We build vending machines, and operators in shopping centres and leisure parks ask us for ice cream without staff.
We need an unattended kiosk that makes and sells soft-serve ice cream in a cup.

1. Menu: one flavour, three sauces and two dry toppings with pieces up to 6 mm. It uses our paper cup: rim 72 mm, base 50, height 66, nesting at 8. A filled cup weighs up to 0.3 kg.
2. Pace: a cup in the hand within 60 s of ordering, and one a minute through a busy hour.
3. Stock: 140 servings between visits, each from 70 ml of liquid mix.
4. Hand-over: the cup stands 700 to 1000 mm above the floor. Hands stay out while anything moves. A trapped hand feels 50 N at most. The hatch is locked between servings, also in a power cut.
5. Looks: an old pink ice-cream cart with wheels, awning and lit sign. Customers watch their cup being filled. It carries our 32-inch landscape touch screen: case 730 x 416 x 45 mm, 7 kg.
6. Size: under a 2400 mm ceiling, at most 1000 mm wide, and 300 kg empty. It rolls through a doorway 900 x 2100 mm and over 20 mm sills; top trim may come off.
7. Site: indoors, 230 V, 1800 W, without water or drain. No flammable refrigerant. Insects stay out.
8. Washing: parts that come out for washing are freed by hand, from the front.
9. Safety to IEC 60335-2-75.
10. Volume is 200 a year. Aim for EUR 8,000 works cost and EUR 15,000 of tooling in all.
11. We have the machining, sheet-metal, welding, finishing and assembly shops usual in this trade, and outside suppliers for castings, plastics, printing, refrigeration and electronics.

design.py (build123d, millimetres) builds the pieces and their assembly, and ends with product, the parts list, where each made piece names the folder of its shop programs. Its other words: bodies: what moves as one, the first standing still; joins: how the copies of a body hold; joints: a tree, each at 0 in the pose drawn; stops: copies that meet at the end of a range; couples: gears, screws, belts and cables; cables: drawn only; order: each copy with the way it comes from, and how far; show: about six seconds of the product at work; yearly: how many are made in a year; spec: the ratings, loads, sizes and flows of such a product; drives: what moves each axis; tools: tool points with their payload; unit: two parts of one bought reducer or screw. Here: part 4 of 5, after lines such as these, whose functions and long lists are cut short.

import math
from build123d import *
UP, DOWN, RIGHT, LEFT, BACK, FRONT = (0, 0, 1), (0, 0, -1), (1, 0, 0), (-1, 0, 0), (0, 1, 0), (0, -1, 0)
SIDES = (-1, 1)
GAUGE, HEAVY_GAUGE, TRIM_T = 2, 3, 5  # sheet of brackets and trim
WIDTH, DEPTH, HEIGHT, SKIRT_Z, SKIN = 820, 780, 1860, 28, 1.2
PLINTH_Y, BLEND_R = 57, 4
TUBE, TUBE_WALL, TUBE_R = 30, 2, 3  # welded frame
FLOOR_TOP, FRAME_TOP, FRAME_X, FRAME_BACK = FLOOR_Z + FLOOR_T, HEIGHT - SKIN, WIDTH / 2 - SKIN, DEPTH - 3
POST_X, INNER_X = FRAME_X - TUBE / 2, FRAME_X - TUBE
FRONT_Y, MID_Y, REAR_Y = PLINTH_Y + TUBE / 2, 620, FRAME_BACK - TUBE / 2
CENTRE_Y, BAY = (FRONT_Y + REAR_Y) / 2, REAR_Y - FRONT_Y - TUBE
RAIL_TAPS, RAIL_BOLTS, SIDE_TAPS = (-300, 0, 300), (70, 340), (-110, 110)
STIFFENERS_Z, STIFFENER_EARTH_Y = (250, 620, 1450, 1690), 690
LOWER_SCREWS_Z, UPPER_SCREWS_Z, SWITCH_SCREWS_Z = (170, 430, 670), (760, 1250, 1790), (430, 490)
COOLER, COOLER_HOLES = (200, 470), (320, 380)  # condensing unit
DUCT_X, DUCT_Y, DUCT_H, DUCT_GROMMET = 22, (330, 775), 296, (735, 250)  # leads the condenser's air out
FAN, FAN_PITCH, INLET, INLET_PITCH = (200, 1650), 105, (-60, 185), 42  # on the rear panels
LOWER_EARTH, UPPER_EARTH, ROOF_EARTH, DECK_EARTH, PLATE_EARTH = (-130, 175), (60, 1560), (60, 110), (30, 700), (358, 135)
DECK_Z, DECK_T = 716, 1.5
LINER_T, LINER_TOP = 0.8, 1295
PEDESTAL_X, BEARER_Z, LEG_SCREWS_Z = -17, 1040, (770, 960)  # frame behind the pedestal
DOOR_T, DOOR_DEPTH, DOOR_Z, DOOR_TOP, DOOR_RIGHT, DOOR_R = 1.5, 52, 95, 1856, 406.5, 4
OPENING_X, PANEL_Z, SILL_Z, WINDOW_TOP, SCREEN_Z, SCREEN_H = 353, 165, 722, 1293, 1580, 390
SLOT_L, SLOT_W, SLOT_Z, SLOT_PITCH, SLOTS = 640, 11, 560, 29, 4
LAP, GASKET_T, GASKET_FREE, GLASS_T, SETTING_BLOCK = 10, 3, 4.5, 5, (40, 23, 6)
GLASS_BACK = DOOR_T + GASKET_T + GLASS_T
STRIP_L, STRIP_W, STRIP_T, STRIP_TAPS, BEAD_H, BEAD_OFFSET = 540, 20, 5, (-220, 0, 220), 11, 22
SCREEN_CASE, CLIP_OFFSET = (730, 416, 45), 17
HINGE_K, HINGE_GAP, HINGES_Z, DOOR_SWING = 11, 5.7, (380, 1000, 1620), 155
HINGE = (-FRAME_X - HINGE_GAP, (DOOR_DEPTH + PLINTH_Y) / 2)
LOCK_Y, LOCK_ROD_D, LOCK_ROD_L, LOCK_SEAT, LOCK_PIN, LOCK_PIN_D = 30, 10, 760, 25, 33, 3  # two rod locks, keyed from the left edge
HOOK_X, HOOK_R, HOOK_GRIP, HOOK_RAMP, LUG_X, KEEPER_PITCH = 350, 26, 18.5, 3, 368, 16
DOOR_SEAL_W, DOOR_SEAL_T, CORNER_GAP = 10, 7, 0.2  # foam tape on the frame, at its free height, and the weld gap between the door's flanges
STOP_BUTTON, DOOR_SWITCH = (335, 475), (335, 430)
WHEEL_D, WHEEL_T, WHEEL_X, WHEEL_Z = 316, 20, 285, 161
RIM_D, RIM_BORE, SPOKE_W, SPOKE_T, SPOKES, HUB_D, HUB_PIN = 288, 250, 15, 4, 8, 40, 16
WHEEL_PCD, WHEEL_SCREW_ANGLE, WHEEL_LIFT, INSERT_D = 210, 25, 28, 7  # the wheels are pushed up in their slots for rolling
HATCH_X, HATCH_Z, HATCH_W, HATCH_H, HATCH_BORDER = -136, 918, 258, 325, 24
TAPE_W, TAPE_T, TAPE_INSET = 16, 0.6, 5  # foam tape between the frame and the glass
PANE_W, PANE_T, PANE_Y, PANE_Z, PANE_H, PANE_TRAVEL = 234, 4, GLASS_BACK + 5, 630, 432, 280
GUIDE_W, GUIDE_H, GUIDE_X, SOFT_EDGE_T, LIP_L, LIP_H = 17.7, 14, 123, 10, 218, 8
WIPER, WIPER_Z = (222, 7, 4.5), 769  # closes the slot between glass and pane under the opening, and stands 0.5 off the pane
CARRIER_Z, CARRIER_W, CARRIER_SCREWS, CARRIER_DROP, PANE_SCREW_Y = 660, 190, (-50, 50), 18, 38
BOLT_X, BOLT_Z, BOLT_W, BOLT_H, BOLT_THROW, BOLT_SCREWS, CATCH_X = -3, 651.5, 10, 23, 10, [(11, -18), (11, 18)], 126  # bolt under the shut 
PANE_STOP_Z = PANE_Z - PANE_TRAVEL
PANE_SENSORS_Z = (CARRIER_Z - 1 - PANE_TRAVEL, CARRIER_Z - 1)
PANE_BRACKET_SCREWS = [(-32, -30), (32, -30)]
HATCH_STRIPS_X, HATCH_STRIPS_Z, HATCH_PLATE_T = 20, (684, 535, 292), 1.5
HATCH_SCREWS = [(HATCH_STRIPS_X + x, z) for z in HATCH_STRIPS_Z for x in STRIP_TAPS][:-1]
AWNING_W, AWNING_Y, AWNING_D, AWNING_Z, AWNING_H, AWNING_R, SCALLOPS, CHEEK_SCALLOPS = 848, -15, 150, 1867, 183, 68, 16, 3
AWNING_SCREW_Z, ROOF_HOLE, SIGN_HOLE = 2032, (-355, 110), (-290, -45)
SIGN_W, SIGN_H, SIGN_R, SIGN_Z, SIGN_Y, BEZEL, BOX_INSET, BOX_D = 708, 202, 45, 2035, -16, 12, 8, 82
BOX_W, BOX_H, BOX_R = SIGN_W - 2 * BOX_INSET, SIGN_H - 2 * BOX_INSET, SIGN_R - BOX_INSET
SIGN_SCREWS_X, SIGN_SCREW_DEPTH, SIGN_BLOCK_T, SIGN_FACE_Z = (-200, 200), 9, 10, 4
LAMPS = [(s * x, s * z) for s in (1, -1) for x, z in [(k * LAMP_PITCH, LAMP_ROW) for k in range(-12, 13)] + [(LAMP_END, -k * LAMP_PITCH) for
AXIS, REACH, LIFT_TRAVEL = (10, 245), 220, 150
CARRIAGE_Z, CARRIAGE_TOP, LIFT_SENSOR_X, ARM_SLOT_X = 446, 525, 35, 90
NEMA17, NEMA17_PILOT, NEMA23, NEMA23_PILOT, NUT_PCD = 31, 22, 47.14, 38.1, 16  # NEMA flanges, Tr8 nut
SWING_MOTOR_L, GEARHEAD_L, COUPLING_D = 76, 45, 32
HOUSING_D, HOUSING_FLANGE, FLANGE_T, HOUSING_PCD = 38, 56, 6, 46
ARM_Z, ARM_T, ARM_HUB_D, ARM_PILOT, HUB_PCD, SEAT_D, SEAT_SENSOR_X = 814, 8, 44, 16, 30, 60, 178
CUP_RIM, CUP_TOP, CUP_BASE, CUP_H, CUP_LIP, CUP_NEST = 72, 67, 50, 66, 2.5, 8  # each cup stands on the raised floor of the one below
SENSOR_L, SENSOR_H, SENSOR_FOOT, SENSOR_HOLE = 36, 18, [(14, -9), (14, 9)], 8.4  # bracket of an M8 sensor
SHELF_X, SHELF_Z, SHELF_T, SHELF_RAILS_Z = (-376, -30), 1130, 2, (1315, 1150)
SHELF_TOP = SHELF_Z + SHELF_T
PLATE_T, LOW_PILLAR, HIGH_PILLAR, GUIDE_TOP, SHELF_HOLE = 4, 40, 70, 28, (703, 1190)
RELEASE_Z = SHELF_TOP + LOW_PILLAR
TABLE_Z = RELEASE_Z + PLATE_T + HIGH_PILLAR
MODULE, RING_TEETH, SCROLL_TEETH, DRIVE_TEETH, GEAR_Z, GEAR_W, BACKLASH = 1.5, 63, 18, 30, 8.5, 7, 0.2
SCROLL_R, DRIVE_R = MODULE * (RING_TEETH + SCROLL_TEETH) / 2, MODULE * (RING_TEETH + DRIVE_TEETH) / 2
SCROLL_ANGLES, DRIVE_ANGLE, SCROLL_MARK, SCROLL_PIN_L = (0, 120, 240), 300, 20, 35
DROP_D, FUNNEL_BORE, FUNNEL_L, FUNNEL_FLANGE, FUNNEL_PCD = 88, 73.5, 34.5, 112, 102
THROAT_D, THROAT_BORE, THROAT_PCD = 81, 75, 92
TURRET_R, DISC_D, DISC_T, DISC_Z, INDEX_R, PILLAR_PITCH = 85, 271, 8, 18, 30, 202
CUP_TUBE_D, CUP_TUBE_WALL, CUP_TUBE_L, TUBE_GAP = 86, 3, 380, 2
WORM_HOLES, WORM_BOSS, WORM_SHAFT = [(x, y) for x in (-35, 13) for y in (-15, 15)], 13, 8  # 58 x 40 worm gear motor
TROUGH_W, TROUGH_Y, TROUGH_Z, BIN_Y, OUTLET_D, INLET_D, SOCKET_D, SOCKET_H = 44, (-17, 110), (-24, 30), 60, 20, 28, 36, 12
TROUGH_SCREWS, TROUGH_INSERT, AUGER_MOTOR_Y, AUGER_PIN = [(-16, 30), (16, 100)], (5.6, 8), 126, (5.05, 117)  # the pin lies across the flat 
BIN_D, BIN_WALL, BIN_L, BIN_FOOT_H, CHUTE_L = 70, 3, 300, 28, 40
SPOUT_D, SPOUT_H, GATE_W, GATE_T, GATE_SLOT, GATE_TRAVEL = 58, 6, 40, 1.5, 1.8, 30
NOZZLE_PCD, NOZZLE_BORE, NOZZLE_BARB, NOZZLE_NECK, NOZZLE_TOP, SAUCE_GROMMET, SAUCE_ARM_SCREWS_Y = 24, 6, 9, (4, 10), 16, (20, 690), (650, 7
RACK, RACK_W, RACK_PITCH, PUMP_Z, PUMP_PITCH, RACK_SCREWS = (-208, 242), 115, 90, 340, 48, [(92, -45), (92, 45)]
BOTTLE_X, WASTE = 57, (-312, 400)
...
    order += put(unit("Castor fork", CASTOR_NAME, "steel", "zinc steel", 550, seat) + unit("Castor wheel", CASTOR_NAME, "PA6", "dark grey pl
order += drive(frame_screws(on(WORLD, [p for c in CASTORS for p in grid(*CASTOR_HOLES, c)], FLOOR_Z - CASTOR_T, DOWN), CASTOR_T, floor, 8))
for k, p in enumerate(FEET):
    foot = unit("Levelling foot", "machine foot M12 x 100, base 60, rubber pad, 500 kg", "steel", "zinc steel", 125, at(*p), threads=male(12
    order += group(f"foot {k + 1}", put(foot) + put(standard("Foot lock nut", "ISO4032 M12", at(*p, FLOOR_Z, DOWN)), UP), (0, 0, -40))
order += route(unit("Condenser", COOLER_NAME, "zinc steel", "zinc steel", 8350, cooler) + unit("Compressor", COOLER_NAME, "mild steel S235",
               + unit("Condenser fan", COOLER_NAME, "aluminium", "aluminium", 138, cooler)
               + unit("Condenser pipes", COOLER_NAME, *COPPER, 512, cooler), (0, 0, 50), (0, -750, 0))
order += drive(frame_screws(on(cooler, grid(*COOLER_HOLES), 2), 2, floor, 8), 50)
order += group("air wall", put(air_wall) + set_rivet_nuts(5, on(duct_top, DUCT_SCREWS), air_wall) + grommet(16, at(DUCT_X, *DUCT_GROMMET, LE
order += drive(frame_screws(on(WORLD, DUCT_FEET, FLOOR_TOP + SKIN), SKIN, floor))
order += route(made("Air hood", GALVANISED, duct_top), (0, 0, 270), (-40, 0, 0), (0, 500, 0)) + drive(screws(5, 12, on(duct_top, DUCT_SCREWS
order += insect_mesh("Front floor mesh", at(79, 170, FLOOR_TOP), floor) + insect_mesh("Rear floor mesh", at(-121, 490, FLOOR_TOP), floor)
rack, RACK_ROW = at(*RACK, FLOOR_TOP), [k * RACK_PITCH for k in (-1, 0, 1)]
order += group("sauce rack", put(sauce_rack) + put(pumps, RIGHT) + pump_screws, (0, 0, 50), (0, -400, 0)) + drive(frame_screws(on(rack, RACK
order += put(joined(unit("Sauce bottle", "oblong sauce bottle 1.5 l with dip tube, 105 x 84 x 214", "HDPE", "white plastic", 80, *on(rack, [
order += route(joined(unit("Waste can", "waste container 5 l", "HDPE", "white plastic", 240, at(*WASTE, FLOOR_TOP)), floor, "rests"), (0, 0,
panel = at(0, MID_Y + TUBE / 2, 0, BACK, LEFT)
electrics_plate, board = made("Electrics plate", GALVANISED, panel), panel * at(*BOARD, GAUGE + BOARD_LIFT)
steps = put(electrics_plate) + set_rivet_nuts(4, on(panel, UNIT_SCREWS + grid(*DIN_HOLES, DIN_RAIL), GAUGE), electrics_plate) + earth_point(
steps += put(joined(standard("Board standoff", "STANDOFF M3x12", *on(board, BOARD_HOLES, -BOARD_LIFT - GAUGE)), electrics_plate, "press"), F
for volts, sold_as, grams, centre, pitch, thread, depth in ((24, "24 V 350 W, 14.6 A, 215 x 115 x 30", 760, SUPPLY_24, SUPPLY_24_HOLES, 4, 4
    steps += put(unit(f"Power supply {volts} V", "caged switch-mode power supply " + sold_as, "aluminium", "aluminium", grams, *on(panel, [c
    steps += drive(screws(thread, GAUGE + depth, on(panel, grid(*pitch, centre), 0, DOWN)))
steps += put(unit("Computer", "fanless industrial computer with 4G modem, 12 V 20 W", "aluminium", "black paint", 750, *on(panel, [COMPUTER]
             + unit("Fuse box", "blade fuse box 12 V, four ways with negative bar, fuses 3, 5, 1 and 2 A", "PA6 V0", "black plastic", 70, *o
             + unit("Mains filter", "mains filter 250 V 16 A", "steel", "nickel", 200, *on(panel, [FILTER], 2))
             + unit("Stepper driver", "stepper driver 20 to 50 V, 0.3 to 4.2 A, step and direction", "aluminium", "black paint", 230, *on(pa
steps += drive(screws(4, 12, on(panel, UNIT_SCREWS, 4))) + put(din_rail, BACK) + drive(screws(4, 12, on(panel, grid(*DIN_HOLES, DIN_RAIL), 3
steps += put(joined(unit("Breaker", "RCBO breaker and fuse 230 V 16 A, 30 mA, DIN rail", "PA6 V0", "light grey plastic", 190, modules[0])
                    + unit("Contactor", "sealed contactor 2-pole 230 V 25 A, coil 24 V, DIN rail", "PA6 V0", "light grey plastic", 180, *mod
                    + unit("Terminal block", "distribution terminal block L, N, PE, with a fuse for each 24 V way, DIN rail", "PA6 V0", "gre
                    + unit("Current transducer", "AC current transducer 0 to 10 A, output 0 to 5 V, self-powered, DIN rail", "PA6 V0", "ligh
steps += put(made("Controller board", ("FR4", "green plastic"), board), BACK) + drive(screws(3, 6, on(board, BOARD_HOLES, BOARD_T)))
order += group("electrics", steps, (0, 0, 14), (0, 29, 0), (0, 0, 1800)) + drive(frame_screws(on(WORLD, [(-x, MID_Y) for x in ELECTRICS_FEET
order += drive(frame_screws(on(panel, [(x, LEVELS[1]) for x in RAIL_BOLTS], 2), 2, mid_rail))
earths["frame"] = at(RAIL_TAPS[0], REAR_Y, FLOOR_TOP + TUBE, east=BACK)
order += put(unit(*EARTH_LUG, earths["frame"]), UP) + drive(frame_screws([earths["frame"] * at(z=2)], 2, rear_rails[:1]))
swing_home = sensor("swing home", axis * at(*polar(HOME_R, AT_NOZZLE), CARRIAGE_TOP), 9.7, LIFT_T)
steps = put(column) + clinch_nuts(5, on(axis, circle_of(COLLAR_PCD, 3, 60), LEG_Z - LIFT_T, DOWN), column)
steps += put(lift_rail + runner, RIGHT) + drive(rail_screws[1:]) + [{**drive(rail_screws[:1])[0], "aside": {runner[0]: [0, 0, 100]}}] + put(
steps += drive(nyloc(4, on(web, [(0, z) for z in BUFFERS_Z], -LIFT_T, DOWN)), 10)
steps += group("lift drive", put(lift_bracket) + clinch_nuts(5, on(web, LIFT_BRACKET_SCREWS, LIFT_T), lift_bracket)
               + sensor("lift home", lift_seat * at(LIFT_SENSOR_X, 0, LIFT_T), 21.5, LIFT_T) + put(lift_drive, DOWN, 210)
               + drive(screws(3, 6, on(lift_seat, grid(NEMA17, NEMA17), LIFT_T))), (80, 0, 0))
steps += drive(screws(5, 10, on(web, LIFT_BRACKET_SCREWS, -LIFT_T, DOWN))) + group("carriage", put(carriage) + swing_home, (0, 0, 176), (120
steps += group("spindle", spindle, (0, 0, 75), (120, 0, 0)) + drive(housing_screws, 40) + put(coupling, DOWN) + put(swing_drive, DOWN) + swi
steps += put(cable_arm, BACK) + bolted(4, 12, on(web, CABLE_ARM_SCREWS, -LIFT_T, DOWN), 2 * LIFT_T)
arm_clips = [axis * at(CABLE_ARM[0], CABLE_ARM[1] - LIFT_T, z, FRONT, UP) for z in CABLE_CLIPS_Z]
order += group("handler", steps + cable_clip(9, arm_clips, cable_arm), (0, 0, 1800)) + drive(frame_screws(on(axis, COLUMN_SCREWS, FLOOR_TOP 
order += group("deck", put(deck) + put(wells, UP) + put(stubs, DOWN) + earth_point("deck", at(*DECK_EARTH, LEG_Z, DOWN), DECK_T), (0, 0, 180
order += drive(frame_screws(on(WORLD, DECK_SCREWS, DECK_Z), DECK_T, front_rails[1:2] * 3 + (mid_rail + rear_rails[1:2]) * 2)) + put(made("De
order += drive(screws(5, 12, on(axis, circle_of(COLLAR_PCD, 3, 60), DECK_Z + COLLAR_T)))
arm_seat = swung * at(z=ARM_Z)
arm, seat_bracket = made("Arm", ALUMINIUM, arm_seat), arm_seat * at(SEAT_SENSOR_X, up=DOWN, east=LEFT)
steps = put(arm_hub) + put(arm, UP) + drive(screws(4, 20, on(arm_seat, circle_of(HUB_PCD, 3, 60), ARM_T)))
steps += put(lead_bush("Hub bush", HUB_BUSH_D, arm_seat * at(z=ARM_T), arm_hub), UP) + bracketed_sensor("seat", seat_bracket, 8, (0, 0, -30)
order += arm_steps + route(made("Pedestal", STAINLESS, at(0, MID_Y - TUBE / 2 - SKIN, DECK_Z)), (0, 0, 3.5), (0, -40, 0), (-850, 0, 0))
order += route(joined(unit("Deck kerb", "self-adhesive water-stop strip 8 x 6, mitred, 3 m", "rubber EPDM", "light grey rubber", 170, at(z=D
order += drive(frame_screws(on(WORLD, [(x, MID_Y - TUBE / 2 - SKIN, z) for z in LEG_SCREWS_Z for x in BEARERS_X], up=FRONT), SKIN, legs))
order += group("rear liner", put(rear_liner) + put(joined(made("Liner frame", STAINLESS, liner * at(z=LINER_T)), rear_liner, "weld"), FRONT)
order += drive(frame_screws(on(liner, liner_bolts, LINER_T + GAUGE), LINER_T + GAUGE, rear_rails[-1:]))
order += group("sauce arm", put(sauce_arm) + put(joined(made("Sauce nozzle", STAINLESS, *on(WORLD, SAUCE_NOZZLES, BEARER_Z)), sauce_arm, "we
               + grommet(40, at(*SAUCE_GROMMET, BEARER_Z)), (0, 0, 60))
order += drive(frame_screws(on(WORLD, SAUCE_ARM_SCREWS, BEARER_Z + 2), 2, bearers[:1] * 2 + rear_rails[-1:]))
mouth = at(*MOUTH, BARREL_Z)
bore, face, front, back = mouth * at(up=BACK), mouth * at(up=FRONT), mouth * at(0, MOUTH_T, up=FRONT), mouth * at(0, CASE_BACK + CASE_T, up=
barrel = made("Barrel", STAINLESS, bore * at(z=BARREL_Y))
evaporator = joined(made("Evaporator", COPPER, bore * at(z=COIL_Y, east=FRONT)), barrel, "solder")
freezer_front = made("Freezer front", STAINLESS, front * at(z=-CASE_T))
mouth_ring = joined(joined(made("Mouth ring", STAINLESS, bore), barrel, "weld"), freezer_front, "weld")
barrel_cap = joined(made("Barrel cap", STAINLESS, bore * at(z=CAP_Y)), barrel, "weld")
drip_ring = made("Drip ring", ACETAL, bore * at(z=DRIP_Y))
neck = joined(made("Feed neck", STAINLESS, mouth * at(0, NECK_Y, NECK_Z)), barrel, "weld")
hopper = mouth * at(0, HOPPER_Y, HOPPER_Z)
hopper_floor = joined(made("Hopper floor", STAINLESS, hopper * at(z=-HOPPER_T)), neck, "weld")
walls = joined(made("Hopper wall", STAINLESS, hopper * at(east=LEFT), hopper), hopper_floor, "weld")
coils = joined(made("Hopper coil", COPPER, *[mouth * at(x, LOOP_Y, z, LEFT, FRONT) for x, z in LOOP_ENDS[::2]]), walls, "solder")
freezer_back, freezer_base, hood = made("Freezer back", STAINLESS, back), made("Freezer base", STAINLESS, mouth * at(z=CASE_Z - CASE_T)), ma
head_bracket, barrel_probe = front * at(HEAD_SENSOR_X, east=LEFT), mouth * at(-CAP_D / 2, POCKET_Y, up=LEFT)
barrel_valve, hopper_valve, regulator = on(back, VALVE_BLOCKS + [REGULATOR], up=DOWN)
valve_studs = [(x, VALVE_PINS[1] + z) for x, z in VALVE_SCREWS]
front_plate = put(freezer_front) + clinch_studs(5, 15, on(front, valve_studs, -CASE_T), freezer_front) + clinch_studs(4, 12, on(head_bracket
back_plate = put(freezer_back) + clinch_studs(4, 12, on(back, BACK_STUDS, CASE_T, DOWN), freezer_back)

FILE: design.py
# The coils are soldered once the welds beside them are done
steps = put(barrel) + put(barrel_cap, BACK) + put(neck, UP) + put(evaporator, FRONT, 250) + group("front plate", front_plate, (0, -60, 0)) + put(mouth_ring, FRONT) + put(hopper_floor, UP)
steps += put(walls[:1], UP) + put(walls[1:], UP) + put(coils[:1], LEFT) + put(coils[1:], RIGHT) + group("back plate", back_plate, (0, 60, 0))
steps += put(freezer_base, DOWN) + put(hood[:1], LEFT, 130) + put(hood[1:], RIGHT, 130)
steps += put(joined(unit("Weld stud M8x45", "weld stud M8 x 45, ISO 13918 PT", *STAINLESS, 15, *on(front, grid(*HEAD_STUDS)), threads=male(8, 2, 45)), freezer_front, "weld"), FRONT)
steps += put(drip_ring, BACK) + put(joined(fit("Drain stub", mouth * at(0, LEAK_Y, LEAK_Z)), drip_ring, "press"), DOWN)
steps += drive(unit("Barrel probe", "screw-in NTC temperature probe 10 kOhm, M5, tip 3 x 36, neck 60", *STAINLESS, 30, barrel_probe, threads=male(5, 0, -9)), 100)
steps += put(joined(unit("Pipe bush", "flanged rubber bush for a 12 mm hole, gripping an 8 mm pipe", "rubber EPDM", "black rubber", 0.6, *on(back, LINE_HOLES, up=DOWN)), freezer_back, "glue"), BACK)
steps += [{"put": joined(unit("Insulation", "two-part polyurethane foam resin", "foam", "#e8d9a0 foam", 500, mouth), hood, "glue"), "in_place": "poured"}]
GEARBOX_NAME, MOTOR_NAME = "worm gearbox size 040, 15:1, hollow shaft 18, flange 140, IEC 71 B14 input", "IEC induction motor 71 B14, 0.55 kW, 2800 rpm, 230 V single-phase, with thermal cut-out"
gearbox, motor_seat = mouth * at(0, GEARBOX_Y), mouth * at(WORM_X, GEARBOX_Y, GEARBOX_REACH)
wheel = unit("Gearbox wheel", GEARBOX_NAME, "phosphor bronze", "bronze", 650, bore * at(z=GEARBOX_Y))
worm = unit("Gearbox worm", GEARBOX_NAME, "steel", "steel", 290, gearbox * at(WORM_X))
beater_drive = (unit("Beater motor", MOTOR_NAME, "aluminium", "grey paint", 6600, motor_seat * at(up=DOWN), threads=tapped(6, circle_of(MOTOR_PCD, 4, 45), DOWN, 12))
                + unit("Beater motor shaft", MOTOR_NAME, "steel C45", "steel", 1700, motor_seat * at(up=DOWN)))
drive_shaft = made("Drive shaft", STAINLESS, bore * at(z=DOG_Y))
drive_key = unit("Drive key", f"parallel key DIN6885 A {KEY_W} x {KEY_W} x {KEY_L}, steel C45", "steel C45", "steel", 8.7, bore * at(OUTPUT_D / 2 - KEY_DEPTH, 0, GEARBOX_Y, RIGHT, UP))
circlip = unit("Circlip", "shaft circlip DIN 471 18 x 1.2, groove 17 x 1.3", "spring steel", "blackened steel", 1.1, bore * at(z=GEARBOX_Y + OUTPUT_L / 2 + 0.05), flexible=True)
reducer = put(unit("Gearbox housing", GEARBOX_NAME, "aluminium", "grey paint", 1500, gearbox) + wheel + worm) + group("drive shaft", put(drive_shaft) + put(drive_key, RIGHT), (0, -130, 0))
steps += drive(standard("Gearbox stud", "ROD M8x50", *on(back, circle_of(GEARBOX_PCD, 4, 45), -20.5, DOWN), material=STAINLESS[0]), 32)
steps += group("gearbox", reducer + put(joined(circlip, drive_shaft, "snap"), BACK), (0, 60, 0))
for x, z in circle_of(GEARBOX_PCD, 4, 45):
    steps += route(nyloc(8, [back * at(x, z, -10, DOWN)]), (0, 12, 0), (3 * x, 0, 0))
steps += put(beater_drive, UP) + drive(screws(6, 16, on(motor_seat, circle_of(MOTOR_PCD, 4, 45), -8, DOWN), "ISO4017"))
steps += put(unit("Pressure regulator", "R449A evaporator pressure regulator, set to -2 C", "brass", "brass", 400, regulator), BACK)
steps += put(unit("Expansion valve block", "R449A expansion and solenoid valve block, 24 V 8 W", "brass", "brass", 420, barrel_valve, hopper_valve), BACK) + drive(nyloc(4, on(back, BACK_STUDS, -2, DOWN)), 10)
beater_shaft = made("Beater shaft", STAINLESS, bore)
spiders = joined(made("Beater spider", STAINLESS, *[bore * at(z=SPIDER_Y + (k + 1) * SPIDER_PITCH) for k in range(SPIDERS)]) + made("Blade stop", STAINLESS, bore * at(z=SPIDER_Y)), beater_shaft, "weld")
beater = put(beater_shaft) + put(spiders, FRONT, 280)
for angle in FLIGHTS_AT:
    seats = [bore * at(z=SPIDER_Y + (k + 0.5) * SPIDER_PITCH) * Rot(0, 0, angle) * Rot(FLIGHT_TILT, 0, 0) for k in range(SPIDERS)]
    beater += put(joined(made("Beater flight", STAINLESS, *seats), beater_shaft, "weld"), Plane(seats[0]).x_dir)
# Seal and blades come out with the beater, and off it by hand
seal_seat = bore * at(z=(SEAL_Y + CAP_Y - CAP_SPIGOT - SEAL_L) / 2)
beater += put(joined(unit("Rear seal", f"bell face seal for a 20 mm freezer shaft, 34 x {SEAL_L}, food grade", "rubber NBR", "black rubber", 5, seal_seat), beater_shaft, "press"), BACK, 90)
blades = made("Scraper blade", ACETAL, *[bore * Rot(0, 0, angle) * Pos(BLADE_R, 0, SPIDER_Y + SPIDER_T / 2 + 0.3) * Rot(0, 0, BLADE_ANGLE) for angle in (0, 180)])
steps += group("beater", beater + put(blades, BACK, BLADE_L), (0, -400, 0))
valve_axis, star = mouth * at(0, VALVE_Y), mouth * at(0, VALVE_Y, -HEAD_H / 2, DOWN)
piston = made("Piston", ACETAL, valve_axis)
piston_rings = (standard("Nose ring", "ORING 14x2", valve_axis * at(z=sum(PISTON_GROOVES[14]) / 2), material="silicone")
                + standard("Piston ring", "ORING 20x3", valve_axis * at(z=sum(PISTON_GROOVES[20]) / 2), material="silicone"))
valve_seat = valve_axis * at(z=-HEAD_H / 2)
head = put(made("Head", ACETAL, face)) + put(standard("Head ring", "ORING 100x3", face * at(z=1.2), material="silicone"), BACK)
head += group("piston", put(piston) + put(piston_rings[1:], DOWN, 80) + put(piston_rings[:1], DOWN), (0, 0, 130))
head += group("valve seat", put(made("Valve seat", ACETAL, valve_seat)) + put(standard("Seat ring", "ORING 22x2", valve_seat * at(z=sum(SEAT_GROOVE) / 2), material="silicone"), UP), (0, 0, -40))
head += drive(standard("Star stud", "ROD M4x25", *on(star, grid(STAR_PITCH, 0), 13), material=STAINLESS[0]), 15)  # bonded in, so that the plastic's threads don't wear
head += put(made("Star plate", STAINLESS, star), DOWN) + drive(standard("Star nut", "DIN466 M4", *on(star, grid(STAR_PITCH, 0), STAR_T), material=STAINLESS[0], finish=STAINLESS[1]), 15)
steps += bracketed_sensor("head", head_bracket, 9, (0, -40, 0)) + drive(nyloc(4, on(head_bracket, SENSOR_FOOT, GAUGE)), 10)
eye, ACTUATOR_NAME = valve_axis * at(z=VALVE_PINS[1]), f"electric linear actuator 24 V, 300 N, 20 mm/s, stroke {VALVE_TRAVEL}"
valve_drive = unit("Valve actuator", ACTUATOR_NAME, "aluminium", "aluminium", 300, eye) + unit("Valve push rod", ACTUATOR_NAME, *STAINLESS, 70, eye)
piston_pin = joined(unit("Piston pin", "ring pull pin 6 x 30 with sprung ball, stainless", *STAINLESS, 11.4, valve_axis * at(FORK_D / 2, 0, VALVE_PINS[0], RIGHT)), piston, "snap")
steps += put(made("Valve bracket", STAINLESS, eye), FRONT) + drive(nyloc(5, on(front, valve_studs, HEAVY_GAUGE)), 12)
steps += put(valve_drive, FRONT) + drive(screws(6, 35, [eye * at(VALVE_D / 2 - 0.1, up=RIGHT)], "ISO4762"))
steps += drive(unit("Flange nut", "serrated flange nut M6, DIN 6923", *STAINLESS, 3.5, eye * at(0.1 - VALVE_D / 2, up=LEFT), threads=tapped(6, [(0, 0)], UP, 6)), 12)
steps += group("head", head, (0, -60, 0)) + drive(standard("Head nut", "DIN466 M8", *on(face, grid(*HEAD_STUDS), HEAD_T), material=STAINLESS[0], finish=STAINLESS[1]), 20)
order += group("freezer", steps + put(piston_pin, RIGHT), (0, -30, 0), (0, 0, 900))
order += drive(frame_screws(on(mouth, [(s * BEARER_X, y) for y in CASE_BOLTS_Y for s in SIDES], CASE_Z), CASE_T, bearers))
feed = mouth * at(0, NECK_Y, HOPPER_Z)
order += group("feed tube", put(joined(made("Feed tube", STAINLESS, feed), neck, "rests")) + put(standard("Feed ring", "ORING 15x2", feed * at(z=-12), material="silicone"), DOWN), (0, 0, 320))
lid = hopper * at(z=HOPPER_H)
hopper_lid = made("Hopper lid", ("HDPE", "white plastic"), lid)
joined(hopper_lid * 2, walls, "rests")
probe = unit("Mix probe", "level and temperature probe M8 x 1, 250 long, 5 V", *STAINLESS, 60, lid * at(0, PROBE_Y, LID_T), threads=male(8, 0, -18, 1))
order += group("hopper lid", put(hopper_lid) + put(probe, UP, 260) + put(fit("Sensor nut", lid * at(0, PROBE_Y, -SPIGOT, DOWN)), DOWN, 260), (0, 0, 260))

# Cup magazine and toppings
release, table = at(*DROP, RELEASE_Z + PLATE_T), at(DROP[0], DROP[1] - TURRET_R, TABLE_Z + PLATE_T)
shelf, cup_bracket = made("Shelf", STAINLESS, at(z=SHELF_Z)), at(CUP_SENSOR_X, DROP[1], SHELF_TOP, east=LEFT)
steps, augers, auger_drives, bins, spouts, gates = put(shelf), [], [], [], [], []
for k, outlet in enumerate(OUTLETS):
    trough = at(*outlet, SHELF_TOP + 2 - TROUGH_Z[0])
    bracket, motor_face = made("Auger bracket", STAINLESS, trough), trough * at(0, AUGER_MOTOR_Y, 0, FRONT, DOWN)
    auger_housing = made("Auger housing", ACETAL, trough)
    auger_drives.append(worm_motor("Auger", 60, 1, motor_face))
    auger = made("Auger", ACETAL, trough * at(up=BACK, east=UP))  # held between shaft and housing, and pulled off for washing
    auger_pin = joined(unit(*GROOVED_PIN, trough * at(-10, AUGER_PIN[1], AUGER_PIN[0], RIGHT)), auger, "press")
    augers.append(auger + auger_pin + auger_drives[k][1:])
    inserts = unit("Feeder insert", "threaded insert M4 x 8, knurled, set with heat", *STAINLESS, 0.8, *on(trough, TROUGH_SCREWS, TROUGH_Z[0], DOWN), threads=tapped(4, [(0, 0)], DOWN, TROUGH_INSERT[1]))
    joined(inserts, auger_housing, "press")
    feeder = put(bracket) + put(joined(made("Topping chute", STAINLESS, trough * at(z=TROUGH_Z[0])), bracket, "weld"), DOWN) + put(auger_drives[k], BACK)
    feeder += drive(screws(4, 6, on(motor_face, WORM_HOLES, 2))) + group(f"auger {k + 1}", put(auger) + put(auger_pin, LEFT), (0, -60, 0))
    feeder += group(f"auger housing {k + 1}", put(auger_housing) + put(inserts, DOWN), (0, -130, 0))
    feeder_screws = unit("Feeder screw", "knurled thumb screw M4 x 12, with collar, head 16 x 9.5", *STAINLESS, 10, *on(trough, TROUGH_SCREWS, TROUGH_Z[0] - 2 - SHELF_T, DOWN), threads=male(4, 0, -12))
    steps += group(f"feeder {k + 1}", feeder, (0, 0, 200)) + drive(feeder_screws, 13)
    seat = trough * at(0, BIN_Y, TROUGH_Z[1] + SPOUT_H)
    spouts += joined(made("Bin spout", CLEAR_ACRYLIC, seat * at(z=-SPOUT_H)), auger_housing, "rests")
    gates += made("Bin gate", ("PP", "white plastic"), seat * at(z=-(GATE_SLOT + GATE_T) / 2), flexible=True)
    bin_foot = joined(made("Bin foot", CLEAR_ACRYLIC, seat), spouts[k:], "glue")
    bin_tube = joined(made("Bin tube", CLEAR_ACRYLIC, seat * at(z=BIN_FOOT_H)), bin_foot, "glue")
    bins += group(f"bin {k + 1}", put(spouts[k:]) + put(gates[k:], UP) + put(bin_foot, UP) + put(bin_tube, UP), (0, 0, 40))
    bins += put(joined(made("Bin lid", ACETAL, seat * at(z=BIN_FOOT_H + BIN_L)), bin_tube, "rests"), UP)
steps += bracketed_sensor("cup supply", cup_bracket, 9, (0, 0, 60)) + bolted(4, 10, on(cup_bracket, SENSOR_FOOT, -SHELF_T, DOWN), SHELF_T + GAUGE)
order += group("shelf", steps, (0, 0, 800))
shelf_screws = [at(-x, CENTRE_Y + s * (BAY / 2 - SHELF_T), z, (0, -s, 0)) for x in RAIL_BOLTS for s, z in zip(SIDES, SHELF_RAILS_Z)]
order += drive(frame_screws(shelf_screws, SHELF_T, [front_rails[3], rear_rails[3]]))


def pillars(length, z, ends, foot):
    return unit(f"Pillar M5x{length}", f"hexagon standoff M5 x {length}, {ends}", *STAINLESS, 0.6 * length, *on(release, PILLARS, z), threads=foot + tapped(5, [(0, 0, length)], DOWN, 10))


pinion_seat = release * Rot(0, 0, DRIVE_ANGLE) * Pos(DRIVE_R, 0) * Rot(0, 0, 180)
release_drive = worm_motor("Release", 30, 1.8, pinion_seat * at(z=-PLATE_T))
pinion, pinion_screw = made("Drive pinion", ALUMINIUM, pinion_seat * at(east=LEFT)), screws(4, 8, [pinion_seat * at(-3 - 8, 0, 4.5, LEFT)], "ISO4026")
ring_gear = made("Ring gear", ACETAL, release * at(z=GEAR_Z))
scroll_seats = [release * Rot(0, 0, angle) * Pos(SCROLL_R, 0) * Rot(0, 0, 180 / SCROLL_TEETH) for angle in SCROLL_ANGLES]
scrolls = made("Scroll", ("PA12", "white plastic"), *scroll_seats)
scroll_mark = mark_pins([scroll_seats[0] * at(*SCROLL_TARGET, GEAR_Z + GEAR_W + 0.3)], scrolls)
steps = put(made("Release plate", ALUMINIUM, release * at(z=-PLATE_T))) + put(release_drive, DOWN) + drive(screws(4, 8, on(pinion_seat, WORM_HOLES)))
steps += put(made("Cup throat", ACETAL, release), UP, 80) + drive(screws(3, 10, on(release, circle_of(THROAT_PCD, 3, 30), -PLATE_T, DOWN))) + put(ring_gear, UP)
steps += put(pinion, UP) + drive(pinion_screw)
steps += sensor("scroll turn", release * at(SCROLL_R + SCROLL_MARK, east=BACK), 14.8, PLATE_T) + put(scrolls[1:], UP) + group("marked scroll", put(scrolls[:1]) + put(scroll_mark, DOWN), (0, 0, 60))
steps += put(unit("Scroll pin", "shoulder screw 8 x 35, M6, ISO 7379", *STAINLESS, 20, *scroll_seats, threads=male(6, 0, -11)), UP) + drive(nyloc(6, [seat * at(z=-PLATE_T, up=DOWN) for seat in scroll_seats]), 10)
order += put(pillars(LOW_PILLAR, -PLATE_T - LOW_PILLAR, "female at both ends", tapped(5, [(0, 0)], UP, 10)), UP) + drive(screws(5, 10, on(at(*DROP), PILLARS, SHELF_Z, DOWN)))
order += group("cup release", steps, (0, 0, 780)) + put(pillars(HIGH_PILLAR, 0, "male and female", male(5, 0, -10)), UP)
turret_drive = worm_motor("Turret", 10, 3.5, table * at(z=-PLATE_T))
steps = put(made("Cup table", ALUMINIUM, table * at(z=-PLATE_T))) + put(turret_drive, DOWN) + drive(screws(4, 8, on(table, WORM_HOLES))) + sensor("turret index", table * at(INDEX_R), DISC_Z - 1, PLATE_T)
funnel = table * at(0, TURRET_R, -PLATE_T)
steps += put(made("Cup funnel", ACETAL, funnel), DOWN) + drive(screws(3, 10, on(funnel, circle_of(FUNNEL_PCD, 3, 30), -FLANGE_T, DOWN)))
order += group("cup table", steps, (0, 0, 700)) + put(made("Turret guide", ACETAL, *on(table, grid(PILLAR_PITCH, PILLAR_PITCH))), UP)
order += drive(screws(5, 40, on(table, grid(PILLAR_PITCH, PILLAR_PITCH), GUIDE_TOP)))
TURRET_TOP = TUBE_GAP + CUP_TUBE_L
discs = made("Turret disc", ("acrylic", "black plastic"), table * at(z=DISC_Z), table * at(z=TURRET_TOP - DISC_T))
tubes = joined(joined(made("Cup tube", CLEAR_ACRYLIC, *on(table, circle_of(2 * TURRET_R, 4), TUBE_GAP)), discs[:1], "glue"), discs[1:], "glue")
turret_hub = made("Turret hub", ALUMINIUM, table * at(east=LEFT))
joined(discs[:1], turret_hub, "rests")  # driven by two pins, and lifted off for washing
turret = group("turret hub", put(turret_hub) + put(joined(unit(*GROOVED_PIN, *on(table, TURRET_PINS, DISC_Z + DISC_T - 20)), turret_hub, "press"), UP), (0, 0, 60))
turret += drive(screws(5, 10, [table * at(-3 - 10, 0, 8, LEFT)], "ISO4026"), 20)
turret += group("turret", put(discs[:1]) + put(mark_pins(on(table, circle_of(2 * INDEX_R, 4), DISC_Z), discs[:1]), UP) + put(tubes, UP) + put(discs[1:], UP), (0, 0, 640))
turret_lid = joined(made("Turret lid", ("acrylic", "black plastic"), table * at(z=TURRET_TOP)), discs[1:], "rests")
turret += group("turret lid", put(turret_lid) + put(joined(made("Wheel hub", PINK_ACRYLIC, table * at(z=TURRET_TOP + SPOKE_T)), turret_lid, "glue"), UP), (0, 0, 30))  # a wheel hub is its knob and pilot
order += turret + bins
for s in SIDES:
    liner = at(s * INNER_X, CENTRE_Y, DECK_Z, (s, 0, 0), (0, s, 0))
    order += put(made("Side liner", STAINLESS, liner), (s, 0, 0))
    order += drive(frame_screws([at(s * POST_X, CENTRE_Y + e * (BAY / 2 - LINER_T), z, (0, -e, 0)) for z in UPPER_SCREWS_Z[:2] for e in SIDES], LINER_T, posts[s > 0::2]))
switches = at(0, PLINTH_Y - 2, up=FRONT)
steps = put(made("Switch plate", STAINLESS, switches * at(z=-2)))
for name, sold_as, finish, point, d in (("Stop button", "emergency stop button 22 mm, 40 mm head, twist release, 2 NC", "red plastic", STOP_BUTTON, 22), ("Door switch", "door interlock plunger switch M12, 24 V 3 A, 6 overtravel, pulled out for service", "black plastic", DOOR_SWITCH, 12)):
    steps += put(unit(name, sold_as, "PA6", finish, 2 * d, *on(switches, [point]), threads=male(d, 0, -12, 1.5)), FRONT)
    steps += put(unit(name + " nut", f"panel nut M{d} x 1.5", "PA6", "black plastic", 3, *on(switches, [point], -2, DOWN), threads=tapped(d, [(0, 0)], UP, 5, 1.5)), BACK)
order += group("switch plate", steps, (0, -60, 0)) + drive(frame_screws(on(switches, [(POST_X, z) for z in SWITCH_SCREWS_Z]), 2, posts[1:2]))
SEAL_NAME = f"self-adhesive foam tape {DOOR_SEAL_W} x {DOOR_SEAL_T}, semi-closed-cell EPDM, 4 kPa at half height, 5.2 m"
order += put(joined(unit("Door seal", SEAL_NAME, "foam", "light grey rubber", 40, at(0, PLINTH_Y, up=FRONT)), posts[:1], "glue"), FRONT)

# Door: its places are seen from the front, x across and y up
outside, inside = at(up=FRONT), at(0, DOOR_T, up=FRONT)
skin = made("Door skin", PAINTED, inside)
vent_panel = joined(made("Vent panel", PAINTED, inside * at(z=-DOOR_T)), skin, "weld")
door_leaves = joined(unit("Hinge door leaf", HINGE_NAME, *FRAME_STEEL, 45, *[at(*HINGE, z) for z in HINGES_Z]), skin, "weld")
bead_seats = [at(s * (OPENING_X + BEAD_OFFSET), DOOR_T, (SILL_Z + WINDOW_TOP) / 2, (0, 0, -s), (-s, 0, 0)) for s in SIDES] + [at(0, DOOR_T, WINDOW_TOP + BEAD_OFFSET, RIGHT, DOWN)]
clip_rows = [SCREEN_Z + s * (SCREEN_CASE[1] / 2 + CLIP_OFFSET) for s in SIDES]
clip_seats = [at(x, DOOR_T, z, BACK, (0, 0, -s)) for x in STRIP_TAPS[::2] for s, z in zip(SIDES, clip_rows)]
strips = made("Tapping strip", FRAME_STEEL, *bead_seats, *[at(0, DOOR_T, z, RIGHT, DOWN) for z in clip_rows], *[at(HATCH_STRIPS_X, 2 * DOOR_T, z, RIGHT, DOWN) for z in HATCH_STRIPS_Z])
door = put(skin) + put(vent_panel, BACK) + put(door_leaves, LEFT) + put(joined(made("Lock lug", FRAME_STEEL, *[at(LUG_X, LOCK_Y, z, RIGHT, DOWN) for z in LOCKS_Z]), skin, "weld"), BACK)
door += put(joined(strips, skin * 5 + vent_panel * 3, "weld"), BACK)
door += insect_mesh("Door mesh", at(0, 2 * DOOR_T, SLOT_Z + (SLOTS - 1) * SLOT_PITCH / 2, BACK), vent_panel, PAINTED[1])
gasket = joined(made("Window gasket", ("foam", "light grey rubber"), at(0, DOOR_T + GASKET_FREE, SILL_Z, FRONT)), skin, "glue")
glass = joined(unit("Window", "toughened grey glass 5 mm with cut-out, edges ground", "glass", "clear grey", 4500, at(0, GLASS_BACK, SILL_Z, FRONT)), gasket, "glue")
RUBBER = ("rubber EPDM", "light grey rubber")

door += put(joined(made("Setting block", RUBBER, *[at(x, 2 * DOOR_T, SILL_Z - 5 - SETTING_BLOCK[1] / 2, BACK) for x in STRIP_TAPS[::2]]), vent_panel, "glue"), BACK)
door += put(gasket, BACK) + put(glass, BACK) + put(made("Glazing bead", ("PVC", "light grey plastic"), *bead_seats), BACK) + drive(screws(4, 10, [p for seat in bead_seats for p in on(seat, [(0, BEAD_H, z) for z in STRIP_TAPS], up=BACK)]))
frame_seat = at(HATCH_X, DOOR_T + GASKET_T, HATCH_Z, FRONT)
frame_tape = joined(unit("Frame tape", f"double-sided acrylic foam tape {TAPE_W} x {TAPE_T}, mitred, 1.1 m", "foam", "light grey rubber", 7, frame_seat), glass, "glue")
door += put(frame_tape, FRONT) + put(joined(made("Pickup frame", PINK_ACRYLIC, frame_seat * at(z=TAPE_T)), frame_tape, "glue"), FRONT)
SCREEN_NAME, screen = "open-frame touch screen 32 inch, 12 V 40 W", at(0, DOOR_T, SCREEN_Z, BACK)
door += put(unit("Screen case", SCREEN_NAME, "steel", "white paint", 4800, screen) + unit("Screen panel", SCREEN_NAME, "LCD", "#cfced4 plastic", 2200, screen), BACK)
door += put(joined(fit("Setting block", *[at(s * (SCREEN_CASE[0] + SETTING_BLOCK[1]) / 2, DOOR_T, SCREEN_Z, BACK, UP) for s in SIDES]), skin, "glue"), BACK)
for k, seat in enumerate(clip_seats):
    screen_clip = made("Screen clip", STAINLESS, seat)
    door += group(f"screen clip {k + 1}", put(screen_clip) + drive(joined(fit("Setting block", seat * at(CLIP_OFFSET - SETTING_BLOCK[2], 0, 25, RIGHT)), screen_clip, "glue"), 30), (0, 60, 0))
door += drive(screws(4, 6, [p * at(z=STRIP_T + GAUGE) for p in clip_seats]))
earths["door"] = at(0, DOOR_T + STRIP_T, clip_rows[0], BACK)
door += put(unit(*EARTH_LUG, earths["door"]), BACK) + drive(screws(4, 6, [earths["door"] * at(z=2)]))
door_clip, post_clip = at(-350, 2 * DOOR_T, 430, BACK), at(-INNER_X, FRONT_Y, 590, RIGHT)
door += cable_clip(17, [door_clip], vent_panel)
order += cable_clip(17, [post_clip], posts[:1])
hatch, pane_seat = at(0, GLASS_BACK, up=FRONT), at(HATCH_X, PANE_SCREW_Y, PANE_STOP_Z)
hatch_plate = made("Hatch plate", PAINTED, hatch)
door += group("hatch plate", put(hatch_plate) + clinch_nuts(4, on(hatch, HATCH_NUTS, HATCH_PLATE_T), hatch_plate), (0, 60, 0)) + drive(screws(4, 6, on(hatch, HATCH_SCREWS, 0, DOWN)))
carrier_seat = at(HATCH_X, PANE_SCREW_Y, CARRIER_Z)
pane_drive, pane_bracket = screw_motor("Pane", 8, 330, pane_seat * at(z=-2, east=LEFT), carrier_seat * at(z=-HEAVY_GAUGE)), made("Pane motor bracket", STAINLESS, pane_seat)
door += group("pane drive", put(pane_bracket) + put(pane_drive, DOWN, 340) + drive(screws(3, 6, on(pane_seat, grid(NEMA17, NEMA17)))), (0, 70, 0))
door += drive(screws(4, 6, on(hatch, [(HATCH_X + x, PANE_STOP_Z + z) for x, z in PANE_BRACKET_SCREWS], -2, DOWN)))
wiper = unit("Pane wiper", "self-adhesive rubber strip {} x {} x {}".format(*WIPER), *RUBBER, 8, at(HATCH_X, GLASS_BACK, WIPER_Z, BACK))
door += put(joined(wiper, glass, "glue"), BACK)
pane = made("Pane", ("PC", "clear"), at(HATCH_X, PANE_Y + PANE_T, PANE_Z, FRONT))
steps = put(pane) + put(made("Pane carrier", STAINLESS, carrier_seat), BACK) + bolted(4, 12, on(WORLD, [(HATCH_X + x, PANE_Y, CARRIER_Z - CARRIER_DROP) for x in CARRIER_SCREWS], up=FRONT), PANE_T + HEAVY_GAUGE)
pane_lip = unit("Pane lip", f"edge trim for 4 mm sheet, with a hollow bulb of 8, {LIP_L} long", *RUBBER, 15, at(HATCH_X, PANE_Y + PANE_T / 2, PANE_Z + PANE_H, RIGHT))
pane_steps = group("pane", steps + put(joined(pane_lip, pane, "glue"), UP), (0, 0, 50), (0, 60, 0)) + drive(screws(3, 8, on(carrier_seat, grid(NUT_PCD, 0), -HEAVY_GAUGE - 3.5, DOWN)))
door += pane_steps
curtain = [at(HATCH_X + s * (GUIDE_X - 1), GLASS_BACK + GUIDE_H, HATCH_Z, BACK, LEFT) for s in SIDES]
for s, bar in zip(SIDES, curtain):
    guide = joined(made("Pane guide", ("aluminium 6063-T6", "aluminium"), at(HATCH_X + s * GUIDE_X, GLASS_BACK + GUIDE_H / 2, PANE_STOP_Z, east=(s, 0, 0))), glass, "glue")
    door += route(guide, (s * 18, 0, 0), (0, 60, 0))
    door += put(joined(unit("Curtain bar", "bar of a slim area sensor, beams 10 apart, 300 long, 24 V NPN, self-adhesive", "aluminium", "aluminium", 70, bar), guide, "glue"), BACK)
door += drive(screws(4, 18, on(hatch, [(HATCH_X + GUIDE_X, z) for z in GUIDE_SCREWS_Z], -GUIDE_H, DOWN)))
for job, z in zip(("pane open", "pane shut"), PANE_SENSORS_Z):
    seat = at(HATCH_X - GUIDE_X + SENSOR_FOOT[0][0], GLASS_BACK + GUIDE_H, z, BACK, LEFT)
    door += bracketed_sensor(job, seat, 11, (0, 40, 0)) + drive(screws(4, 20, on(seat, SENSOR_FOOT, 2)))
soft_edge = joined(made("Soft edge", RUBBER, at(HATCH_X, GLASS_BACK + GUIDE_H / 2, PANE_Z + PANE_H + LIP_H)), glass, "glue")
bolt_seat, BOLT_NAME = at(BOLT_X, GLASS_BACK, BOLT_Z, BACK), f"solenoid bolt actuator 24 V 8 W, 5 N, stroke {BOLT_THROW}, sprung out, holds 500 N"
pane_bolt = unit("Pane bolt case", BOLT_NAME, "steel", "zinc steel", 150, bolt_seat) + unit("Pane bolt", BOLT_NAME, *STAINLESS, 30, bolt_seat)
door += put(soft_edge, BACK) + put(pane_bolt, RIGHT, 25) + drive(screws(4, 6, on(bolt_seat, BOLT_SCREWS, 2)))
LOCK_NAME, locks, lock_units = "rod lock 19 x 20, quarter turn, socket 10 with cross hole, keyed alike", {}, {}
for name, z, rail, way in zip(("lock", "lower lock"), LOCKS_Z, (front_rails[3], front_rails[1]), (UP, DOWN)):
    lock = at(-FRAME_X, LOCK_Y, z, RIGHT, DOWN)
    lock_rod = made("Lock rod", PLATED, lock * at(z=LOCK_SEAT))
    cam = joined(made("Lock cam", PLATED, at(HOOK_X + HEAVY_GAUGE / 2, LOCK_Y, z, LEFT, UP)), lock_rod, "weld")
    lock_units[name] = unit("Lock barrel", LOCK_NAME, "zinc alloy", "chrome", 25, lock, threads=male(19, 0, 20, 1)) + unit("Lock plug", LOCK_NAME, "brass", "chrome", 35, lock)
    lock_pin = unit("Lock pin", "roll pin 3 x 16, ISO 8752", "spring steel", "blackened steel", 0.5, lock * at(0, -8, LOCK_PIN, BACK))
    joined(lock_pin * 2, lock_rod + lock_units[name][1:], "press")
    locks[name] = lock_rod + cam + lock_units[name][1:] + lock_pin
    door += group(name + " rod", put(lock_rod) + put(cam, RIGHT), (-10, 0, 0), (0, 60, 0))
    door += put(unit("Lock nut", "panel nut M19 x 1", "steel", "zinc steel", 4, lock * at(z=DOOR_T), threads=tapped(19, [(0, 0)], UP, 3, 1)), BACK) + put(lock_units[name], LEFT) + put(lock_pin, BACK)
    seat = at(HOOK_X, FRONT_Y, z, way, BACK) * at(z=-HEAVY_GAUGE / 2)
    order += put(made("Keeper", PLATED, seat), way) + drive(frame_screws(on(seat, grid(0, KEEPER_PITCH), HEAVY_GAUGE), HEAVY_GAUGE, [rail]))
for s in SIDES:
    seat = outside * at(s * WHEEL_X, WHEEL_Z)
    fixing = seat * Rot(0, 0, s * WHEEL_SCREW_ANGLE)
    disc = made("Wheel disc", ("acrylic", ROSE + " plastic"), fixing)
    spokes = joined(made("Wheel spokes", ("acrylic", "#e2dfdf plastic"), seat * at(z=WHEEL_T)), disc, "glue")
    inserts = joined(standard("Wheel insert", "INSERT M6x12", *on(fixing, grid(WHEEL_PCD, 0), 0, DOWN)), disc, "glue")  # bonded, since cast acrylic doesn't flow round a hot insert
    door += group(f"wheel {s}", put(disc) + put(inserts, BACK) + put(spokes, FRONT) + put(joined(fit("Wheel hub", seat * at(z=WHEEL_T + SPOKE_T)), spokes, "glue"), FRONT), (0, -40, 0))
    door += drive(unit("Wheel screw", "knurled thumb screw M6 x 12, with collar, head 24 x 15", *STAINLESS, 28, *on(fixing, grid(WHEEL_PCD, 0), -DOOR_T, DOWN), threads=male(6, 0, -12)), 13)
door_hung = group("door", door, (0, 0, 26), (0, -120, 0))

# Skins, awning and sign
order += put(joined(unit("Light bar", "LED light bar 12 V 6 W, 600 long, self-adhesive", "aluminium", "white plastic", 90, at(0, FRONT_Y, SHELF_RAILS_Z[0] - TUBE / 2, DOWN)), front_rails[-1:], "glue"), DOWN)
CUP_SINK = (SEAT_D - CUP_BASE) / (CUP_TOP - CUP_BASE) * (CUP_H - CUP_LIP)
# One cup is drawn; the four stacks of 40, the mix, the sauces and the toppings are left out
cup = joined(unit("Cup", "paper cup 160 ml, rim 72", "card", ROSE + " plastic", 4, arm_seat * at(REACH, 0, ARM_T - CUP_SINK), prop=True), arm, "rests")
order += put(cup, UP, 50)
for s, name, reach, then in ((1, "Right panel", TUBE, door_hung), (-1, "Left panel", POST_X, [])):
    side = made(name, PAINTED, at(min(s * FRAME_X, s * WIDTH / 2), up=RIGHT))
    seats = [at(s * FRAME_X, CENTRE_Y, z, (-s, 0, 0)) for z in STIFFENERS_Z]
    stiffeners, stud = joined(made("Panel stiffener", PAINTED, *seats), side, "weld"), at(s * (FRAME_X - SKIN), STIFFENER_EARTH_Y, STIFFENERS_Z[1], (-s, 0, 0))
    earths[name] = stud * at(z=1)
    steps = put(side) + put(stiffeners, (-s, 0, 0)) + drive(joined(unit("Weld stud M4x10", "weld stud M4 x 10, ISO 13918 PT", "mild steel S235", "steel", 1.2, stud, threads=male(4, 2, 10)), stiffeners[1:2], "weld"), 15)
    order += group(name.lower(), steps + drive(unit(*EARTH_LUG, earths[name]), 11) + drive(fit("Nut M4", stud * at(z=3)), 10), (s * 60, 0, 0))
    for e, post in zip(SIDES, posts[s > 0::2]):
        order += route(frame_screws([seat * at(e * (BAY / 2 - SKIN), 0, TUBE / 2, (-e, 0, 0)) for seat in seats], SKIN, [post]), (0, -12.5 * e, 0), (-s * reach, 0, 0))
    order += then
rear = at(0, FRAME_BACK + SKIN, up=FRONT)
inlet, fan, FAN_NAME = rear * at(*INLET, up=DOWN), rear * at(*FAN, SKIN), "cabinet fan 120 mm, 24 V 6 W"  # its rotor is drawn without a joint
lower_rear, upper_rear = made("Lower rear panel", PAINTED, rear), made("Upper rear panel", PAINTED, rear)
steps = put(lower_rear) + put(unit("Mains inlet", "IEC C20 mains inlet 250 V 16 A, screwed", "PA6 V0", "black plastic", 22, inlet), BACK)
steps += bolted(4, 10, on(inlet, grid(INLET_PITCH, 0), 3), 3 + SKIN)
steps += earth_point("lower rear", rear * at(*LOWER_EARTH, SKIN), SKIN)
steps += insect_mesh("Outlet mesh", rear * at(COOLER[0], 276, SKIN), lower_rear) + insect_mesh("Rear vent mesh", rear * at(-202, 624, SKIN), lower_rear)
order += group("lower rear panel", steps, (0, 60, 0))
steps = put(upper_rear) + insect_mesh("Fan mesh", rear * at(*FAN, up=DOWN), upper_rear)
steps += put(unit("Fan frame", FAN_NAME, "PBT-GF30", "black plastic", 190, fan) + unit("Fan rotor", FAN_NAME, "PBT-GF30", "black plastic", 80, fan), FRONT)
steps += bolted(4, 45, on(fan, grid(FAN_PITCH, FAN_PITCH), -SKIN, DOWN), SKIN + 38, "ISO4762") + earth_point("upper rear", rear * at(*UPPER_EARTH, SKIN, east=LEFT), SKIN)
order += group("upper rear panel", steps, (0, 60, 0)) + drive(frame_screws(on(rear, [(s * POST_X, z) for z in LOWER_SCREWS_Z + UPPER_SCREWS_Z for s in SIDES], 0, DOWN), SKIN, posts[2:]))
roof = at(z=HEIGHT)
awning_base = made("Awning base", PAINTED, roof)
awning_screws = [at(x, AWNING_Y + AWNING_D, AWNING_SCREW_Z, BACK) for x in RAIL_TAPS]
order += put(made("Roof", PAINTED, at(z=FRAME_TOP)), UP) + put(awning_base, UP) + set_rivet_nuts(5, [p * at(z=-SKIN) for p in awning_screws], awning_base)
order += earth_point("roof", at(*ROOF_EARTH, FRAME_TOP, DOWN, FRONT), 2 * SKIN)
order += drive(frame_screws(on(roof, [(x, FRONT_Y) for x in RAIL_TAPS], SKIN), 2 * SKIN, front_rails[2:3]))
order += drive(frame_screws(on(roof, [(x, REAR_Y) for x in RAIL_TAPS] + [(s * POST_X, CENTRE_Y + y) for y in SIDE_TAPS for s in SIDES]), SKIN, rear_rails[2:3] * 3 + side_rails[4:] * 2))
sign = at(0, SIGN_Y, SIGN_Z, FRONT)
order += grommet(16, roof * at(*ROOF_HOLE))  # closed round the sign's lead with neutral silicone
awning = made("Awning", PAINTED, at(0, AWNING_Y, AWNING_Z))
cheeks = joined(made("Awning cheek", ("steel DC01", "#f6d6db paint"), *[at(x, AWNING_Y, AWNING_Z, RIGHT) for x in (-AWNING_W / 2, AWNING_W / 2 - SKIN)]), awning, "weld")
sign_back = made("Sign back", PAINTED, sign * at(z=-BOX_D - SKIN))
rims = joined(joined(made("Sign rim", PAINTED, *[sign * at(z=-BOX_D, east=way) for way in (RIGHT, LEFT)]), sign_back, "weld"), awning, "weld")
bezel = made("Sign bezel", PINK_ACRYLIC, sign)
sign_face = joined(made("Sign face", ("acrylic", "white plastic"), sign * at(z=SIGN_FACE_Z)), bezel, "glue")
block_seats = [sign * at(x, s * (BOX_H / 2 - SKIN), 0, (-s, 0, 0), (0, -s, 0)) for x in SIGN_SCREWS_X for s in SIDES]
sign_blocks = joined(made("Sign block", CLEAR_ACRYLIC, *block_seats), sign_face, "glue")
LAMP_COLOURS = [("amber", "#d9a441"), ("blue", "#1f78c8"), ("red", "#7a2030"), ("amber", "#d9a441"), ("green", "#6fd04f"), ("red", "#7a2030")]
lamps = [unit(f"Sign lamp {colour}", f"LED pixel 10 mm, {colour}, 12 V 0.2 W, on a string", "PC", shade + " plastic", 4, sign * at(*p, SIGN_FACE_Z))[0] for p, (colour, shade) in zip(LAMPS, LAMP_COLOURS * 10)]
steps = put(awning) + put(cheeks[:1], LEFT) + put(cheeks[1:], RIGHT) + group("sign box", put(sign_back) + put(rims[:1], FRONT) + put(rims[1:], FRONT), (0, -100, 0))
steps += grommet(16, sign * at(*SIGN_HOLE, -BOX_D - SKIN)) + put(joined(fit("Light bar", sign * at(z=-BOX_D)), sign_back, "glue"), FRONT, 100)
steps += group("sign face", put(bezel) + put(sign_face, BACK) + put(joined(lamps, sign_face, "glue") + sign_blocks, BACK), (0, -40, 0))
steps += drive(screws(4, 12, [seat * at(-SKIN, -SIGN_SCREW_DEPTH, up=LEFT) for seat in block_seats]))  # secured with neutral silicone, which doesn't craze the acrylic
order += group("awning", steps, (0, 0, 200)) + drive(screws(5, 12, awning_screws))
order[frame_steps:frame_steps] = rivet_nuts  # set in the coated frame before anything else


# ---------------------------------------------------------------- cables, hoses and pipes
# Each cable has all the cores of its load and is tied to the frame along its way; refrigerant pipes, sauce tubes and drain hoses are drawn as cables

def cable(d, *runs, finish="black rubber"):
    """A run is a body and its corners, where _ keeps a coordinate. Between two runs the cable hangs free."""
    through = []
    for body, start, *others in runs:
        corners = [Vector(start)]
        for corner in others:
            corners.append(Vector(*[old if new is _ else new for old, new in zip(corners[-1], corner)]))
        ways = [(b - a).normalized() for a, b in zip(corners, corners[1:])]
        marks = [(corners[0], ways[0])]
        for corner, u, v in zip(corners[1:], ways, ways[1:]):
            reach = 3.2 * d * math.tan(math.radians(u.get_angle(v) / 2))
            marks += [(corner - u * reach, u), (corner + v * reach, v)]
        through += [[body, [round(c, 2) for c in p], [round(c, 4) for c in way]] for p, way in marks + [(corners[-1], ways[-1])]]
    return {"d": d, "finish": finish, "through": through}


def fixed(d, *corners, **words):
    return cable(d, ("cabinet", *corners), **words)


def spot(base, x=0, y=0, z=0):
    return tuple((base * Pos(x, y, z)).position)


def plug(name, lane):
    """From a socket of the board out to its lane behind the plate."""
    return spot(board, *SOCKETS[name], BOARD_T), (_, LANE_Y + lane * LANE_PITCH, _)


def risen(name, z):
    return *plug(name, UPPER_SOCKETS.index(name) - 2), (RISER_X, _, _), (_, _, z)


def tail(job):
    return spot(sensors[job])


def motor_end(drive_parts, beyond=0):
    return spot(place_of(drive_parts[0]), -92 - beyond, 0, -16.5)


def lug(job):
    return spot(earths[job], -32, 0, 2), spot(earths[job], -12, 0, 2)

def to_door(d, lane, before, after, **words):
    """In a bundle along the left wall, and in a loop between two clips at the hinge."""
    across, up = DOOR_LANES[lane]
    (x, y, z), start = spot(post_clip, 0, up, 11.6 + across), spot(door_clip, 12, up, 11.6 + across)
    return cable(d, ("cabinet", *before, (_, _, z), (WALL_X + across, _, _), (_, 150, _), (x, y + 30, _), (_, 46 + across, _), (DOOR_LOOP_X, _, _)), ("door", start, (WALL_X - 8 + up, _, _), *after), **words)


def to_arm(x, y):
    """Down into the clips of the cable arm."""
    clip = spot(arm_clips[0], z=7.6)
    return (_, _, UNDER_DECK), (_, clip[1] + y, _), (clip[0] + x, _, _)


def fuse(x, z):
    """A terminal on the fuse box."""
    return spot(panel, FUSE_BOX[0] - x, FUSE_BOX[1] + z, GAUGE + 30)


def sauce_tube(k):
    """From its pump behind the lift, and up through the pedestal."""
    (x, y), nozzle = circle_of(16, 3, 90)[2 - k], SAUCE_NOZZLES[2 - k]
    return fixed(11, spot(rack, 14, RACK_ROW[k] + 9, PUMP_Z - 32), (_, _, 385), (-94 - 12 * k, _, _), (_, 516 + 12 * k, 470), (114 + x, 662 + y, (478, 494, 478)[k]), (_, _, 780),
                 (SAUCE_GROMMET[0] + x, SAUCE_GROMMET[1] + y, 930), (_, _, BEARER_Z + (56, 56, 69)[k]), (*nozzle, _), (_, _, BEARER_Z + NOZZLE_TOP), finish="white plastic")


def module(k, y, z, x=0):
    """A terminal of the k-th unit on the DIN rail."""
    return x - MODULES_X[k], y, DIN_RAIL[1] + z


_, LANE_Y, LANE_PITCH, RISER_X, WALL_X, DOOR_LOOP_X = None, 690, 4.5, 118, -386, -325
DOOR_LANES = [polar(5.8, angle) for angle in (180, 234, 132, 0, 46, 314, 88, 278)]  # where each cable lies in the clips
TERMINALS_Y, TERMINALS_24_Z, TERMINALS_12_Z, DRIVER_TOP, OVER_DUCT, UNDER_DECK = 653, 281, 274, 660, 434, 678
LINE_Z, EARTH, SLOT, SWING_PLUG_Z = BARREL_Z + COIL_R, "#a8c020 plastic", SHELF_HOLE[1], CARRIAGE_Z - GEARHEAD_L - SWING_MOTOR_L + 5
PIPES_Y, SUCTION_X, HOSES = 653, MOUTH[0] + LINE_X, circle_of(34, 4, 250, WASTE)
lamp_string = [spot(sign, -280, 0, 6 - BOX_D)] + [spot(place_of(lamp), z=-18) for lamp in lamps]
left_low, left_high, right_low, right_high = (spot(mouth, x, LOOP_Y, z) for x, z in LOOP_ENDS)

# 230 V, 8 A, in cores of 1.5 mm2: inlet, 16 A RCBO, filter, terminal block; from there both power supplies, and by a contactor each the compressor with its fan (2.5 A)
#   and, through the current transducer, the beater motor (3.9 A).
#   Frame, door, both sides, both rear panels, roof, deck and electrics plate each have an earth screw and wire; the mains motors have an earth core.
# 24 V, 14.6 A: from its supply through the first contactor, whose coil lies in series with the stop button and the door switch, so that either
#   cuts the controller board, the three stepper drivers and the coils of the other two contactors.
#   Stepper drivers, with step and direction from the board: lift 2 A; swing 2.1 A, which gives 6.4 N m or 29 N at the cup; pane 0.35 A, which limits it to 30 N.
#   Reversing bridges on the board: valve actuator (1 A); release, turret and two auger motors (0.6 A each, 2.5 A stalled), each limited to 1.3 A
#   and measured, so that a jammed one is backed off and then stopped.
#   Low-side switches on the board: three sauce pumps, barrel valve, hopper valve and pane bolt (0.35 A each), two coils. The cabinet fan runs from its own socket.
#   Inputs on the board, each on its own lead: four inductive and five optical sensors, the light curtain of the hatch, level and temperature of the mix probe,
#   the barrel probe, and the beater's current. No axis has a brake or encoder: the steppers home on their sensors; without power the worms lock,
#   the lift rests on its stepper's detent torque, and the shut pane on its sprung bolt.
# 12 V, 8.5 A, through the fuse box: computer (1.7 A, fuse 3 A, RS-232 to the board), screen (3.3 A, fuse 5 A, with video and touch from the computer),
#   chamber light (0.5 A, fuse 1 A), sign (1.5 A, fuse 2 A).
# 5 V, 0.1 A: made on the board.
cables = [
    # Mains and earth
    fixed(7, spot(inlet, z=-26), (_, 725, _), (_, _, 130), (_, 672, _), module(0, 672, -42, 5)),
    fixed(6.5, module(0, 693, 42), (_, _, 264), (-FILTER[0], _, 257), (_, 650, _), (_, _, FILTER[1] + 31)),
    fixed(6.5, (-FILTER[0], 650, FILTER[1] - 31), (_, _, 136), (-245, _, _), module(4, 650, -42, -15)),
    *[fixed(6.5, module(4, y, -42, x), (_, _, 136), (-MODULES_X[k], _, _), module(k, y, -42)) for k, x, y in ((3, 0, 656), (2, 8, 666), (1, 16, 676))],
    fixed(6.5, module(4, 675, 42), (_, _, TERMINALS_24_Z), (_, TERMINALS_Y, _)),
    fixed(6.5, module(4, 675, 42, -10), (_, _, TERMINALS_12_Z), (-283, _, _), (_, TERMINALS_Y, _)),
    fixed(6.5, module(2, 684, 42), (_, _, 264), module(5, 651, 64), module(5, _, 42)),  # the beater's live core, to the transducer and back
    fixed(7, module(3, 690.5, 32), (_, DUCT_GROMMET[0], _), (DUCT_X - 40, *DUCT_GROMMET), (DUCT_X + 40, _, _), (COOLER[0], _, FLOOR_TOP + 160), (_, 618, _)),
    fixed(7, module(2, 690.5, 32), (_, 724, _), (0, _, _), (_, _, OVER_DUCT), (RISER_X + 16, _, _), (_, 670, _), (_, _, 1290), (motor_seat.position.X - 108, _, _)),
